Turners who hold long or heavy work between headstock and tailstock need a live tailstock centre: a 60° point that supports the free end of the work and turns with it, so that nothing rubs in the centre hole. It is for small and mid-size lathes whose tailstock quill has a Morse 2 socket. Job shops and toolrooms will use it daily, in either direction of rotation.

The point must run true enough for finish turning. The tool must be able to reach the end of slender work, so the part next to the work has to be slim, and the whole centre must not stand far out of the quill. It works in a spray of coolant and chips, and users will not grease it. When it wears, a toolroom should be able to renew what has worn and keep the rest.

The quill's own screw pushes the centre out by its tail when the quill is wound back.

The maker is a machine-tool accessory firm with CNC turning, milling, grinding, broaching and heat treatment. Its suppliers offer castings, forgings, sheet-metal work, mouldings, coatings and standard machine elements.

| Target or limit | Value |
|---|---|
| Yearly volume | 5,000 |
| Fit in quill (ISO 296, Morse 2) | Ø17.780 at gauge line, taper 1:20.020, tail 64 mm behind gauge line |
| Fit in work | 60° centre holes, DIN 332 A |
| Peak load at the point, together | 1,500 N radial, 2,700 N thrust |
| Top speed | 3,500 rpm |
| Long running at top speed | 5,000 h at 350 N radial and 900 N thrust |
| Run-out at the point | 0.01 mm at most |
| Projection, gauge line to tip | 90 mm at most |
| Largest diameter | 44 mm |
| Slim part | Ø21 at most over the first 28 mm from the tip |
| Coolant and chips | Kept out, no greasing by the user |
| Repair | Worn running parts renewable in a toolroom |

The designer's answer:

## What the point does to everything behind it

The radial load acts well ahead of anything that can support it. The peak is 1,500 N radial together with 2,700 N of thrust. I take the load where a small centre hole bears, on Ø4 of the cone.

The slim nose is Ø18.5 and 33.5 mm long from the cone's apex to the flange behind it. With a head behind that, the load sits 50 mm ahead of the main bearings: 1,500 N × 50 mm = 75 N·m. Thrust is simple by comparison. The tilting moment decides the layout.

## Where to react 75 N·m

The head is limited in diameter and projection, but the shank has 59 mm of hollow length behind the gauge line that costs no projection. I put a pair of ball bearings in the head as the fulcrum, and run a stem from the spindle back to a needle bearing inside the shank, 48.5 mm behind the pair.

- Needle bearing: 1,500 × 50 / 48.5 = 1,550 N.
- Ball bearing pair: 1,500 + 1,550 = 3,050 N, or 1,525 N each if shared evenly. The static rating is about 3,250 N each.

| Question | Chosen | Alternative | Why the alternative loses |
|---|---|---|---|
| Radial support | Ball pair in head, needles in shank | Two ball bearings at the ends of the head | Centres 18 mm apart: 1,500 × (1 + 46/18) = 5,300 N on the front one. Just reaching 3,250 N takes 39 mm, so projection grows to 102 mm with no margin |
| Rear bearing | Needles | Greased bronze bush, Ø9 × 12 | At the long-running load, 3.34 MPa × 1.65 m/s = 5.5 MPa·m/s, where such a bush bears about 2 |
| Thrust | Separate thrust ball bearing | Let the ball bearings take it | For so light a series the usual limit is a quarter of the static rating, about 810 N; the brief asks 2,700 N |
| Ball bearing size | 17 × 35 × 8 | 17 × 40 | The cap's thread must let the bearing through. M42 in a Ø44 head leaves 1 mm of wall |

## Making two ball bearings act as one pivot

Two plain ball bearings side by side have play and need not share the load. Their outer rings touch, while a 0.1 mm shim parts the inner rings. This sets them face to face, so that they tilt together. The shim is picked for a light preload.

The cap clamps both outer rings against a shoulder of the body. A 0.3 mm gap stays open between cap and head, so the clamping force goes through the rings. Tightening to 20 N m gives an estimated 3.5 kN, of which only the light preload goes through the balls.

## Sending thrust past the ball bearings

Thrust runs from the spindle's shoulder through both inner rings, the shim, a spacer and the thrust bearing to the floor of the head, then into the taper. The spacer decides how much the ball bearings carry, so it is ground to the measured stack within 0.01 mm.

The thrust bearing has 13 balls of 4.762 mm: static rating 61.6 × 13 × 4.762² = 18,200 N, over six times the thrust. Its housing washer has 0.5 mm free all round and centres itself.

## A stem that fits inside a Morse 2 shank

The taper fixes the outside, so stem, needle cup and shank wall compete for room. The stem is Ø12.5 in a Ø13.2 bore, with 0.35 mm free a side, and ends in a Ø9 journal.

- Stem at its root: 1,550 N × 28.75 mm / 192 mm³ = 232 MPa.
- Spindle in the grinding relief, Ø16.4: 65 N·m / 434 mm³ = 150 MPa nominal; with the notch, an estimated 320 MPa.
- Shank at the gauge line, Ø17.78 over Ø13.2: 3,050 N × 27.5 mm / 384 mm³ = 218 MPa nominal.

The shank wall is 2.3 mm at the gauge line and 1.7 mm at the far end of the needle bearing. Moving that bearing further back would lower its load but thin the wall again.

## Keeping coolant out

A Ø31 flange on the spindle turns in a recess of the cap with 0.4 mm clearance a side and throws coolant off. Behind it a lip seal runs on a ground Ø20 land. Threadlocker closes the cap's thread, and a plug closes the tail. The plug's head is also the face that the ejector screw meets.

Flange and spindle are one piece, so the cap must go on from the tail before the bearings.

## Pieces and how they are made

At 5,000 a year, batches on CNC lathes and grinders suit every made piece. Turning the shank from bar as thick as the head makes about 0.5 kg of chips. A forging would save much of that, but every working face would still need cutting, so I stay with bar.

| Piece | Material | Process | What it asks of the shape |
|---|---|---|---|
| Body | 42CrMo4 | Turn from both ends, induction harden taper and root to 50 HRC, blacken, grind | Bores that step down from the front; relief at the bearing shoulder; R1.5 at the shank's root |
| Spindle | 100Cr6 | Turn soft, harden through to 62 HRC, grind | Diameters that fall from the flange both ways; radii or a relief at shoulders; centre hole in the tail |
| Cap | C45 | Turn from bar, blacken | Thread, spigot face and seal bore cut in one holding; thread relief |
| Plug | C45 | Turn, broach, quench and temper, blacken | Thread relief; chip room under the socket |
| Spacer | C45 | Turn, part off, grind both faces | Plain parallel faces |

Bought: two 16003 ball bearings, a 51103 thrust ball bearing, an HK0912 needle bearing, a 20 × 30 × 7 nitrile seal, the shim, lithium grease and threadlocker.

## Building it as a cartridge

1. Pick the shim and grind the spacer to the measured stack.
2. Press the seal into the cap from behind, and slide the cap over the spindle's tail up to the flange.
3. Press on the first ball bearing, add the shim, press on the second, then add the spacer and thrust bearing. Grease each as it goes in.
4. Press the needle bearing into the shank, then take a last grinding pass on the taper, which the press fit swells slightly.
5. Push the cartridge into the body and tighten the cap in a soft collet bored to its crown.
6. Screw in the plug.
7. Run in, then finish-grind the cone on its own bearings in a master socket. This removes the steady part of the error that the bearings and fits have added up.

## Check against the brief

| Target | Verdict |
|---|---|
| 5,000 a year | Not shown: the batch processes suit it, but cycle times, above all for fitting spacers and grinding cones, have to be worked out; not costed |
| Morse 2 fit | Met: Ø17.780, 1:20.020, tail at 64 mm |
| 60° centre holes | Met: 60° cone from Ø0.6 to Ø18.5 |
| 1,500 N and 2,700 N peak | To be tested. The worst ball bearing carries an estimated 1,900 N of 3,250 at 1,500 N without thrust. How much of the 2,700 N the spacer's 0.01 mm fit lets into it has to be worked out, and the needle bearing's 1,550 N set against its rating. The notch at the shank's root sees an estimated 500 MPa in its hard skin, still to be compared with its fatigue strength |
| 3,500 rpm | To be tested for heat: the seal lip runs at 3.7 m/s; estimated drag of 0.06 N m makes 22 W |
| Either direction of rotation | Met: bearings and seal have no hand, and that drag cannot turn a cap tightened to 20 N m |
| 5,000 h long running | To be tested; estimate over 7,000 h at 400 N, 1,000 N and 3,500 rpm |
| Run-out 0.01 mm | To be tested on every centre |
| Projection 90 mm | Met: 80.5 mm |
| Diameter 44 mm | Met: 40 mm |
| Ø21 over 28 mm | Met: Ø18.5 or less over 32 mm |
| Coolant and chips | To be tested; whether the first grease lasts the 5,000 h has to be worked out too |
| Repair | To be tested: a rod through the Ø8.5 shank bore pushes the cartridge out and a puller reaches behind the needle cup, but new bearings need a newly picked shim, a spacer ground to fit and the cone ground again as in step 7 |

Weak spots, the first two still open with the buyer:

- The point gives an estimated 0.31 mm at 1,500 N, partly because the 4.45 mm floor of the head flexes. Heavy cuts will show it; I must ask how much give is allowed.
- With both peak loads held at 3,500 rpm, life is only about 230 h by estimate. Peaks must stay short, and how long they last in use is the second question.
- The thrust path depends on a spacer fitted to each centre.
- The cap has no spanner holes, so repair needs a bored collet. The seal comes off only after the ball bearings.

design.py (build123d, millimetres) builds the pieces and their assembly, and ends with product, the parts list, where each made piece names the folder of its shop programs. Its other words: bodies: what moves as one, the first standing still; joins: how the copies of a body hold; joints: a tree, each at 0 in the pose drawn; order: each copy with the way it comes from, and how far; show: about six seconds of the product at work; stands: false if it is held, hung or bolted down; mounted: what a wall, door or bench holds; part_of: the larger machine; yearly: how many are made in a year; spec: the ratings, loads, sizes and flows of such a product; fills: oil, gas, sand, potting or vacuum in a vessel, not drawn.

FILE: design.py
import math

from build123d import *


# Shank: Morse 2, ISO 296 / DIN 228 A
GAUGE_D = 17.78
TAPER = 1 / 20.02  # on the diameter
SHANK_IN = 64  # gauge line to the end of the plug
SHANK_OUT = 5  # gauge line to the head
ROOT_R = 1.5
SHANK_BORE = 8.5  # passes a rod that pushes the spindle out
SHANK_CENTRE_D = 11  # centre seat for turning and grinding
STEM_MOUTH_D, STEM_BORE_D = 15, 13.2  # guide and pass the needle bearing and the spindle's stem
END_BORE_D = 10.5  # clears the spindle's end, and lets a puller in behind the needle bearing
EDGE = 0.3  # edge break

# Head
HEAD_D, HEAD_L = 40, 35
FRONT_CHAMFER, FRONT_ANGLE = 1, 30
REAR_CHAMFER, REAR_ANGLE = 3, 20
GROOVES, GROOVE_FIRST, GROOVE_PITCH = 5, 7.8, 3.75
GROOVE_R, GROOVE_DEPTH = 1.5, 0.7

# Spindle
POINT_ANGLE = 60  # of the point and of centre holes, DIN 332
TIP_D = 0.6
NOSE_D, NOSE_L = 18.5, 33.5  # the length counts from the cone's apex
FLANGE_D, FLANGE_CHAMFER, FLANGE_PROUD = 31, 0.7, 1
GROUND_R = 1  # fillets at the flange and the needle journal
FLANGE_T = 2.5
STEM_D, STEM_ANGLE, STEM_R = 12.5, 30, 3  # runs on to the needle bearing
UNDERCUT_L, UNDERCUT_DEPTH, UNDERCUT_R, UNDERCUT_ANGLE = 2.5, 0.3, 0.6, 15  # grinding relief DIN 509 E
CENTRE_D = 3  # centre hole for grinding

# Cap
CAP_L, CAP_FRONT_D, CAP_CHAMFER, CAP_CROWN_R = 6.2, 36.5, 0.5, 20
SLINGER_GAP = 0.4
CAP_GAP = 0.3  # left open, so that the cap clamps both outer rings solid against the body's shoulder
CAP_WEB, CAP_BORE = 1, 23
CAP_THREAD, CAP_PITCH, SPIGOT_L = 36, 0.75, 4.5  # M36 x 0.75, and how far it reaches into the head
HEAD_THREAD_L = 4.3
RELIEF_W, RELIEF_DEPTH, CAP_RELIEF_D = 1.2, 0.2, 34.9  # run-outs for threading tool and grinding wheel
LEAD_L, LEAD_ANGLE = 1, 20  # lead-ins for seal and needle bearing

# Plug
PLUG_D, PLUG_H, PLUG_CHAMFER = 13.5, 5, 0.5
PLUG_THREAD, PLUG_PITCH, PLUG_L = 10, 1.5, 16  # M10, the drawbar thread of Morse 2
PLUG_RELIEF_W, PLUG_RELIEF_D = 3, 7.8
TAP_DEPTH = 20
SOCKET_AF, SOCKET_DEPTH = 5, 3  # for a 5 mm hexagon key
PILOT_D, PILOT_DEPTH = 5.1, 3.5  # leaves chip room under the socket
DRILL_POINT = 140  # ends blind holes

# Spacer: backs the thrust bearing; ground to fit within 0.01, so that the thrust goes there and not into the ball bearings
SPACER_D, SPACER_OD, SPACER_T = 17.25, 26, 1

# Bought parts: bore, outside, width
SEAL_D, SEAL_OD, SEAL_W = 20, 30, 7  # DIN 3760 A
BEARING_D, BEARING_OD, BEARING_W = 17, 35, 8  # two ball bearings 16003, in a seat J6
# The shim parts their inner rings, which sets them face to face (DF): they have no play, tilt as one and share the radial load
SHIM_OD, SHIM_T = 24, 0.1  # DIN 988, its thickness picked for a light preload
THRUST_OD, THRUST_W, THRUST_BALL, THRUST_BALLS = 30, 9, 4.762, 13  # thrust ball bearing 51103
NEEDLE_D, NEEDLE_OD, NEEDLE_W, NEEDLE_Z = 9, 13, 12, 55  # needle bearing HK0912, and its place
ROLLER_D, ROLLERS, CUP_WALL = 1.5, 17, 0.5
FIT = 0.01  # ball bearings' journal over (m5), needle bearing's seat tight (N6)
ROOM = 0.5  # between what turns or floats and what stands

# Places along the axis, from the head's front face towards the tail
CAP_Z = -CAP_L - CAP_GAP
CAP_THREAD_Z = RELIEF_W - CAP_GAP
APEX_Z = CAP_Z - FLANGE_PROUD - NOSE_L
FLANGE_Z = APEX_Z + NOSE_L
RECESS_Z = FLANGE_Z + FLANGE_T + ROOM
SEAL_Z = RECESS_Z + CAP_WEB
PAIR_Z = SPIGOT_L + BEARING_W
OUTER_RING_ZS = [SPIGOT_L, PAIR_Z]
SHIM_Z = PAIR_Z - SHIM_T / 2
LAND_END_Z = SHIM_Z - BEARING_W
INNER_RING_ZS = [LAND_END_Z, SHIM_Z + SHIM_T]
SPACER_Z = SHIM_Z + SHIM_T + BEARING_W
THRUST_Z = SPACER_Z + SPACER_T
SHOULDER_Z = THRUST_Z + THRUST_W
STEM_Z = SHOULDER_Z - THRUST_W / 3
JOURNAL_Z = NEEDLE_Z - GROUND_R
SPINDLE_END_Z = NEEDLE_Z + NEEDLE_W + LEAD_L
GAUGE_Z = HEAD_L + SHANK_OUT
TAIL_Z = GAUGE_Z + SHANK_IN - PLUG_H
GROOVE_ZS = [GROOVE_FIRST + i * GROOVE_PITCH for i in range(GROOVES)]

# The body's bores: diameter, depth
BEARING_SEAT = (BEARING_OD, PAIR_Z + BEARING_W)
THRUST_BORE = (THRUST_OD + 2 * ROOM, SHOULDER_Z)
STEM_BORE = (STEM_BORE_D, NEEDLE_Z - ROOM - LEAD_L)
NEEDLE_SEAT = (NEEDLE_OD - FIT, NEEDLE_Z + NEEDLE_W)
END_BORE = (END_BORE_D, SPINDLE_END_Z + 2 * ROOM)
RELIEFS = [(d + 2 * RELIEF_DEPTH, z) for d, z in ((CAP_THREAD, HEAD_THREAD_L + RELIEF_W), BEARING_SEAT)]

BASE = (Align.CENTER, Align.CENTER, Align.MIN)


def tan(degrees):
    return math.tan(math.radians(degrees))


def shank_d(z):
    return GAUGE_D - (z - GAUGE_Z) * TAPER


def cone_h(d, angle=POINT_ANGLE):
    return d / 2 / tan(angle / 2)


def rim(part, d, z):
    """The circular edge of that diameter at that place."""
    return [e for e in part.edges().filter_by(GeomType.CIRCLE) if abs(2 * e.radius - d) < 0.01 and abs(e.arc_center.Z - z) < 0.01]


CAP_D = HEAD_D - 2 * FRONT_CHAMFER * tan(FRONT_ANGLE)  # meets the head's chamfer
HEAD_REAR_D = HEAD_D - 2 * REAR_CHAMFER * tan(REAR_ANGLE)
RECESS_D = FLANGE_D + 2 * SLINGER_GAP
LEAD = LEAD_L * tan(LEAD_ANGLE)
JOURNAL_D = BEARING_D + FIT
CAP_CORE_D = CAP_THREAD - CAP_PITCH  # the ball bearings pass through it
UNDERCUT_D, RAMP_Z = JOURNAL_D - 2 * UNDERCUT_DEPTH, LAND_END_Z + UNDERCUT_L - UNDERCUT_DEPTH / tan(UNDERCUT_ANGLE)
STEM_ROOT_Z = STEM_Z + (BEARING_D - STEM_D) / 2 / tan(STEM_ANGLE)
TIP_Z, NOSE_Z, FLANGE_BACK_Z = APEX_Z + cone_h(TIP_D), APEX_Z + cone_h(NOSE_D), FLANGE_Z + FLANGE_T
BALL_TRACK_R = (BEARING_D + THRUST_OD) / 4


def make_body():
    r = HEAD_D / 2
    with BuildPart() as body:
        with BuildSketch(Plane.XZ):
            with BuildLine():
                Polyline((0, 0), (CAP_D / 2, 0), (r, FRONT_CHAMFER), (r, HEAD_L - REAR_CHAMFER), (HEAD_REAR_D / 2, HEAD_L),
                         (shank_d(HEAD_L) / 2, HEAD_L), (shank_d(TAIL_Z) / 2, TAIL_Z), (0, TAIL_Z), close=True)
            make_face()
            with Locations(*[(r - GROOVE_DEPTH + GROOVE_R, z) for z in GROOVE_ZS]):
                Circle(GROOVE_R, mode=Mode.SUBTRACT)
        revolve(axis=Axis.Z)
        fillet(rim(body, shank_d(HEAD_L), HEAD_L), ROOT_R)
        # thread for the cap, and the stepped bores
        for d, depth in ((CAP_THREAD, HEAD_THREAD_L), BEARING_SEAT, THRUST_BORE, STEM_BORE, NEEDLE_SEAT, END_BORE, (SHANK_BORE, TAIL_Z)):
            Cylinder(d / 2, depth, align=BASE, mode=Mode.SUBTRACT)
        for d, depth in RELIEFS:
            with Locations((0, 0, depth - RELIEF_W)):
                Cylinder(d / 2, RELIEF_W, align=BASE, mode=Mode.SUBTRACT)
        with Locations((0, 0, SHOULDER_Z)):
            Cone(STEM_MOUTH_D / 2, 0, cone_h(STEM_MOUTH_D), align=BASE, mode=Mode.SUBTRACT)
        with Locations((0, 0, STEM_BORE[1])):  # lead-in for the needle bearing
            Cone(STEM_BORE_D / 2, NEEDLE_SEAT[0] / 2, LEAD_L, align=BASE, mode=Mode.SUBTRACT)
        with Locations((0, 0, END_BORE[1])):  # the drill's point
            Cone(END_BORE_D / 2, 0, cone_h(END_BORE_D, DRILL_POINT), align=BASE, mode=Mode.SUBTRACT)
        with Locations((0, 0, TAIL_Z - TAP_DEPTH)):  # thread for the plug
            Cylinder(PLUG_THREAD / 2, TAP_DEPTH, align=BASE, mode=Mode.SUBTRACT)
        with Locations((0, 0, TAIL_Z - cone_h(SHANK_CENTRE_D))):
            Cone(0, SHANK_CENTRE_D / 2, cone_h(SHANK_CENTRE_D), align=BASE, mode=Mode.SUBTRACT)
        fillet(rim(body, *THRUST_BORE), ROOM)
        fillet(rim(body, *NEEDLE_SEAT), EDGE)
        chamfer(rim(body, shank_d(TAIL_Z), TAIL_Z) + rim(body, CAP_THREAD, 0), EDGE)
        chamfer(rim(body, BEARING_OD, HEAD_THREAD_L + RELIEF_W), (CAP_CORE_D - BEARING_OD) / 2)
    return body.part


def make_spindle():
    with BuildPart() as spindle:
        with BuildSketch(Plane.XZ):
            with BuildLine():
                Polyline((0, TIP_Z), (TIP_D / 2, TIP_Z), (NOSE_D / 2, NOSE_Z), (NOSE_D / 2, FLANGE_Z), (FLANGE_D / 2, FLANGE_Z), (FLANGE_D / 2, FLANGE_BACK_Z),
                         (SEAL_D / 2, FLANGE_BACK_Z), (SEAL_D / 2, LAND_END_Z - LEAD_L), (SEAL_D / 2 - LEAD, LAND_END_Z),
                         (UNDERCUT_D / 2, LAND_END_Z), (UNDERCUT_D / 2, RAMP_Z), (JOURNAL_D / 2, LAND_END_Z + UNDERCUT_L), (JOURNAL_D / 2, SPACER_Z),
                         (BEARING_D / 2, THRUST_Z), (BEARING_D / 2, STEM_Z),  # j6 in the thrust bearing
                         (STEM_D / 2, STEM_ROOT_Z), (STEM_D / 2, JOURNAL_Z),
                         (NEEDLE_D / 2, JOURNAL_Z), (NEEDLE_D / 2, SPINDLE_END_Z - LEAD_L),  # h6 in the needles
                         (NEEDLE_D / 2 - LEAD, SPINDLE_END_Z), (CENTRE_D / 2, SPINDLE_END_Z), (0, SPINDLE_END_Z - cone_h(CENTRE_D)), close=True)
            make_face()
        revolve(axis=Axis.Z)
        fillet(rim(spindle, NOSE_D, FLANGE_Z) + rim(spindle, SEAL_D, FLANGE_BACK_Z) + rim(spindle, NEEDLE_D, JOURNAL_Z), GROUND_R)
        fillet(rim(spindle, STEM_D, STEM_ROOT_Z), STEM_R)
        fillet(rim(spindle, UNDERCUT_D, LAND_END_Z), UNDERCUT_R)
        chamfer(rim(spindle, FLANGE_D, FLANGE_Z), FLANGE_CHAMFER)
        chamfer(rim(spindle, FLANGE_D, FLANGE_BACK_Z) + rim(spindle, STEM_D, JOURNAL_Z), EDGE)
    return spindle.part


def make_cap():
    flank, back = (CAP_FRONT_D / 2, CAP_Z + CAP_CHAMFER), (CAP_D / 2, -CAP_GAP)
    with BuildPart() as cap:
        with BuildSketch(Plane.XZ):
            with BuildLine():
                Polyline(back, (CAP_RELIEF_D / 2, -CAP_GAP), (CAP_RELIEF_D / 2, CAP_THREAD_Z), (CAP_THREAD / 2, CAP_THREAD_Z), (CAP_THREAD / 2, SPIGOT_L),
                         (SEAL_OD / 2 + LEAD, SPIGOT_L), (SEAL_OD / 2, SPIGOT_L - LEAD_L), (SEAL_OD / 2, SEAL_Z),
                         (CAP_BORE / 2, SEAL_Z), (CAP_BORE / 2, RECESS_Z), (RECESS_D / 2, RECESS_Z), (RECESS_D / 2, CAP_Z),
                         (CAP_FRONT_D / 2 - CAP_CHAMFER, CAP_Z), flank)
                RadiusArc(flank, back, -CAP_CROWN_R)
            make_face()
        revolve(axis=Axis.Z)
        chamfer(rim(cap, CAP_THREAD, SPIGOT_L), (CAP_THREAD - CAP_RELIEF_D) / 2)
    return cap.part


def make_plug():
    with BuildPart() as plug:
        Cylinder(PLUG_D / 2, PLUG_H, align=BASE)
        with Locations((0, 0, -PLUG_L)):
            Cylinder(PLUG_RELIEF_D / 2, PLUG_L, align=BASE)
            Cylinder(PLUG_THREAD / 2, PLUG_L - PLUG_RELIEF_W, align=BASE)
        chamfer(rim(plug, PLUG_D, PLUG_H), PLUG_CHAMFER)
        chamfer(rim(plug, PLUG_THREAD, -PLUG_L), (PLUG_THREAD - PLUG_RELIEF_D) / 2)
        with BuildSketch(Plane.XY.offset(PLUG_H)):
            RegularPolygon(SOCKET_AF / 2, 6, major_radius=False)
        extrude(amount=-SOCKET_DEPTH, mode=Mode.SUBTRACT)
        with Locations((0, 0, PLUG_H - PILOT_DEPTH)):
            Cylinder(PILOT_D / 2, PILOT_DEPTH, align=BASE, mode=Mode.SUBTRACT)
            Cone(PILOT_D / 2, 0, cone_h(PILOT_D, DRILL_POINT), rotation=(180, 0, 0), align=BASE, mode=Mode.SUBTRACT)
    return plug.part


def make_seal():
    r, h, w = SEAL_D / 2, (SEAL_OD - SEAL_D) / 2, SEAL_W
    case = [(0.93, 0), (1, 0.1), (1, 0.9), (0.93, 1), (0.76, 1), (0.72, 0.95), (0.72, 0.28)]
    lip = [(0.3, 0.28), (0.25, 0.42), (0.3, 0.56), (0.3, 0.76), (0.36, 0.8), (0.36, 0.88), (0.3, 0.95), (0.23, 0.95), (0, 0.72), (0.205, 0.28), (0.22, 0)]
    with BuildPart() as seal:
        with BuildSketch(Plane.XZ):
            with BuildLine():
                Polyline(*[(r + a * h, b * w) for a, b in case], *[(r + a * w, b * w) for a, b in lip], close=True)
            make_face()
            with Locations((r + 0.34 * w, 0.66 * w)):
                Circle(0.07 * w)  # garter spring
        revolve(axis=Axis.Z)
    return seal.part


def ring(bore, outside, width, corner=0):
    with BuildPart() as part:
        with BuildSketch():
            Circle(outside / 2)
            Circle(bore / 2, mode=Mode.SUBTRACT)
        extrude(amount=width)
        if corner:
            chamfer(part.edges().filter_by(GeomType.CIRCLE), corner)
    return part.part


def make_inner_ring():
    return ring(BEARING_D, BEARING_D + 0.32 * (BEARING_OD - BEARING_D), BEARING_W, EDGE)


def make_outer_ring():
    section = BEARING_OD - BEARING_D
    with BuildPart() as part:
        add(ring(BEARING_OD - 0.32 * section, BEARING_OD, BEARING_W, EDGE))
        with Locations((0, 0, EDGE)):
            add(ring(BEARING_D + 0.35 * section, BEARING_OD - 1, BEARING_W - 2 * EDGE))
    return part.part


def make_shim():
    return ring(BEARING_D + 0.06, SHIM_OD, SHIM_T)


def make_spacer():
    return ring(SPACER_D, SPACER_OD, SPACER_T)


def thrust_washer(bore, outside):
    with BuildPart() as washer:
        add(ring(bore, outside, (THRUST_W - 0.55 * THRUST_BALL) / 2))
        fillet(washer.edges().filter_by(GeomType.CIRCLE).group_by(Axis.Z)[0], EDGE)
        with Locations((0, 0, THRUST_W / 2 + 0.02 * THRUST_BALL - 0.02)):
            Torus(BALL_TRACK_R, 0.52 * THRUST_BALL, mode=Mode.SUBTRACT)  # raceway
    return washer.part


def make_shaft_washer():
    return thrust_washer(BEARING_D, THRUST_OD - 0.2)


def make_housing_washer():
    return thrust_washer(BEARING_D + 1, THRUST_OD)


def make_ball_cage():
    with BuildPart() as cage:
        with BuildSketch():
            Circle(BALL_TRACK_R + 0.58 * THRUST_BALL)
            Circle(BALL_TRACK_R - 0.58 * THRUST_BALL, mode=Mode.SUBTRACT)
        extrude(amount=0.175 * THRUST_BALL, both=True)
        with PolarLocations(BALL_TRACK_R, THRUST_BALLS):
            Sphere(THRUST_BALL / 2)
    return cage.part


def make_needle_cup():
    with BuildPart() as cup:
        Cylinder(NEEDLE_OD / 2, NEEDLE_W)
        fillet(cup.edges().filter_by(GeomType.CIRCLE), 0.8 * CUP_WALL)
        Cylinder(NEEDLE_OD / 2 - CUP_WALL, NEEDLE_W - 2 * CUP_WALL, mode=Mode.SUBTRACT)
        Cylinder(NEEDLE_D / 2 + 0.2 * ROLLER_D, NEEDLE_W, mode=Mode.SUBTRACT)  # the lips keep the cage in
    return cup.part


def make_needles():
    middle, room = (NEEDLE_D + ROLLER_D) / 2, NEEDLE_W - 2 * CUP_WALL
    with BuildPart() as needles:
        Cylinder(middle + 0.25 * ROLLER_D, room - 0.2)  # the cage
        Cylinder(middle - 0.2 * ROLLER_D, room, mode=Mode.SUBTRACT)
        with PolarLocations(middle, ROLLERS):
            Cylinder(ROLLER_D / 2 - 0.01, room - 0.4 * ROLLER_D - 0.6)
    return needles.part


def on_axis(z):
    return [0, z, HEAD_D / 2]


def at(z, flipped=False):
    return Location(on_axis(z), (90 if flipped else -90, 0, 0))


if __name__ == "__main__":
    assembly = Compound(children=[
        at(0) * make_body(),  # Body-1
        at(0) * make_spindle(),  # Spindle-1
        at(0) * make_cap(),  # Cap-1
        at(TAIL_Z) * make_plug(),  # Plug-1
        at(SEAL_Z) * make_seal(),  # Seal-1
        *[at(z) * make_inner_ring() for z in INNER_RING_ZS],  # Ball bearing inner ring
        *[at(z) * make_outer_ring() for z in OUTER_RING_ZS],  # Ball bearing outer ring
        at(SHIM_Z) * make_shim(),  # Shim-1
        at(SPACER_Z) * make_spacer(),  # Spacer-1
        at(THRUST_Z) * make_shaft_washer(),  # Thrust bearing shaft washer-1
        at(THRUST_Z + THRUST_W / 2) * make_ball_cage(),  # Thrust bearing balls-1
        at(SHOULDER_Z, flipped=True) * make_housing_washer(),  # Thrust bearing housing washer-1
        at(NEEDLE_Z + NEEDLE_W / 2) * make_needle_cup(),  # Needle bearing cup-1
        at(NEEDLE_Z + NEEDLE_W / 2) * make_needles(),  # Needle bearing needles-1
    ])

BACK, FORWARD = [0, 1, 0], [0, -1, 0]
THRUST = {"bought": "thrust ball bearing 51103, 17 x 30 x 9", "material": "bearing steel 100Cr6", "finish": "ground steel"}
BALL = {"bought": "deep groove ball bearing 16003 P5 C3, 17 x 35 x 8", "material": "bearing steel 100Cr6", "finish": "ground steel"}
NEEDLE = {"bought": "drawn cup needle bearing HK0912, 9 x 13 x 12", "finish": "bright steel"}
LOAD_AT = on_axis(APEX_Z + cone_h(4))  # where a centre hole bears on the point


def thread(male, d, pitch, start, end):
    return {"male": male, "d": d, "pitch": pitch, "from": [0, 0, start], "to": [0, 0, end]}


product = {
    "name": "MT2 live tailstock centre",
    "yearly": 5000,
    "part_of": "lathe",
    "stands": False,
    "mounted": ["Body-1"],
    "pieces": {
        "Body": {"folder": "body", "material": "alloy steel 42CrMo4", "finish": "ground steel",  # grooves and chamfers stay black
                 "threads": [thread(False, CAP_THREAD, CAP_PITCH, 0, HEAD_THREAD_L), thread(False, PLUG_THREAD, PLUG_PITCH, TAIL_Z, TAIL_Z - TAP_DEPTH)]},
        "Spindle": {"folder": "spindle", "material": "bearing steel 100Cr6", "finish": "ground steel"},
        "Cap": {"folder": "cap", "material": "steel C45", "finish": "blackened steel", "threads": [thread(True, CAP_THREAD, CAP_PITCH, SPIGOT_L, CAP_THREAD_Z)]},
        "Plug": {"folder": "plug", "material": "steel C45", "finish": "blackened steel", "threads": [thread(True, PLUG_THREAD, PLUG_PITCH, -PLUG_L, -PLUG_RELIEF_W)]},
        "Spacer": {"folder": "spacer", "material": "steel C45", "finish": "ground steel"},
        "Seal": {"bought": "rotary shaft seal 20 x 30 x 7, type A, nbr", "material": "rubber NBR", "finish": "black rubber", "grams": 6},
        "Ball bearing inner ring": {**BALL, "grams": 10},
        "Ball bearing outer ring": {**BALL, "grams": 22},
        "Shim": {"bought": "shim ring 17 x 24 x 0.1, steel, DIN 988", "material": "steel strip, cold rolled", "finish": "steel", "grams": 0.18},
        "Thrust bearing shaft washer": {**THRUST, "grams": 9.9},
        "Thrust bearing balls": {**THRUST, "finish": "bright steel", "grams": 6.5},
        "Thrust bearing housing washer": {**THRUST, "grams": 9.6},
        "Needle bearing cup": {**NEEDLE, "material": "case-hardened sheet steel", "grams": 2.5},
        "Needle bearing needles": {**NEEDLE, "material": "bearing steel 100Cr6 needles in a steel cage", "grams": 2.1},
    },
    "bodies": {
        "housing": ["Body-1", "Cap-1", "Plug-1", "Seal-1", "Ball bearing outer ring-1", "Ball bearing outer ring-2", "Thrust bearing housing washer-1", "Needle bearing cup-1"],
        "spindle": ["Spindle-1", "Ball bearing inner ring-1", "Ball bearing inner ring-2", "Shim-1", "Spacer-1", "Thrust bearing shaft washer-1"],
        "ball cage": ["Thrust bearing balls-1"],
        "needle cage": ["Needle bearing needles-1"],
    },
    "joins": [
        ["Seal-1", "Cap-1", "press"],
        ["Ball bearing inner ring-1", "Spindle-1", "press"],
        ["Ball bearing inner ring-2", "Spindle-1", "press"],
        ["Needle bearing cup-1", "Body-1", "press"],
        ["Cap-1", "Body-1", "glue"],  # tightened to 20 N m in a collet bored to its crown; low-strength threadlocker keeps coolant out
    ],
    "fills": [{"in": "Body-1", "of": "lithium grease NLGI 2", "litres": 0.003}],  # packed into all four bearings and the seal's lip as they go in
    "joints": [
        {"name": "spin", "type": "hinge", "on": "housing", "moves": "spindle", "at": on_axis(PAIR_Z), "axis": BACK},
        {"name": "balls", "type": "hinge", "on": "housing", "moves": "ball cage", "at": on_axis(THRUST_Z + THRUST_W / 2), "axis": BACK},
        {"name": "needles", "type": "hinge", "on": "housing", "moves": "needle cage", "at": on_axis(NEEDLE_Z + NEEDLE_W / 2), "axis": BACK},
    ],
    "order": [
        {"group": "sealed cap", "steps": [{"put": ["Cap-1"]}, {"put": ["Seal-1"], "from": BACK, "travel": 15}]},
        {"group": "cartridge", "steps": [
            {"put": ["Spindle-1"]},
            {"put": ["@sealed cap"], "from": BACK, "travel": 82},
            {"put": ["Ball bearing inner ring-1", "Ball bearing outer ring-1"], "from": BACK, "travel": 100},
            {"put": ["Shim-1"], "from": BACK, "travel": 103},
            {"put": ["Ball bearing inner ring-2", "Ball bearing outer ring-2"], "from": BACK, "travel": 107},
            {"put": ["Spacer-1"], "from": BACK, "travel": 112},
            {"put": ["Thrust bearing shaft washer-1", "Thrust bearing balls-1", "Thrust bearing housing washer-1"], "from": BACK, "travel": 118},
        ]},
        {"put": ["Body-1"]},
        {"put": ["Needle bearing cup-1", "Needle bearing needles-1"], "from": FORWARD, "travel": 78},
        {"put": ["@cartridge"], "from": FORWARD, "travel": 180},  # the cap is screwed in over the last 4 mm
        {"put": ["Plug-1"], "from": BACK, "travel": 20},
    ],
    "show": [{"move": {"spin": 1440, "balls": 720, "needles": 617}, "seconds": 6, "steady": True}],
    "spec": {
        "size": [40, 145, 40],
        "grams": 500,
        "rpm": 3500,
        "mates": [["Body-1", "MT2 shank", on_axis(GAUGE_Z), BACK]],
        # peak loads; as on all live centres, what is allowed for long running falls with speed
        "loads": [{"on": "Spindle-1", "newtons": 1500, "way": [0, 0, -1], "at": LOAD_AT}, {"on": "Spindle-1", "newtons": 2700, "way": BACK, "at": LOAD_AT}],
    },
}
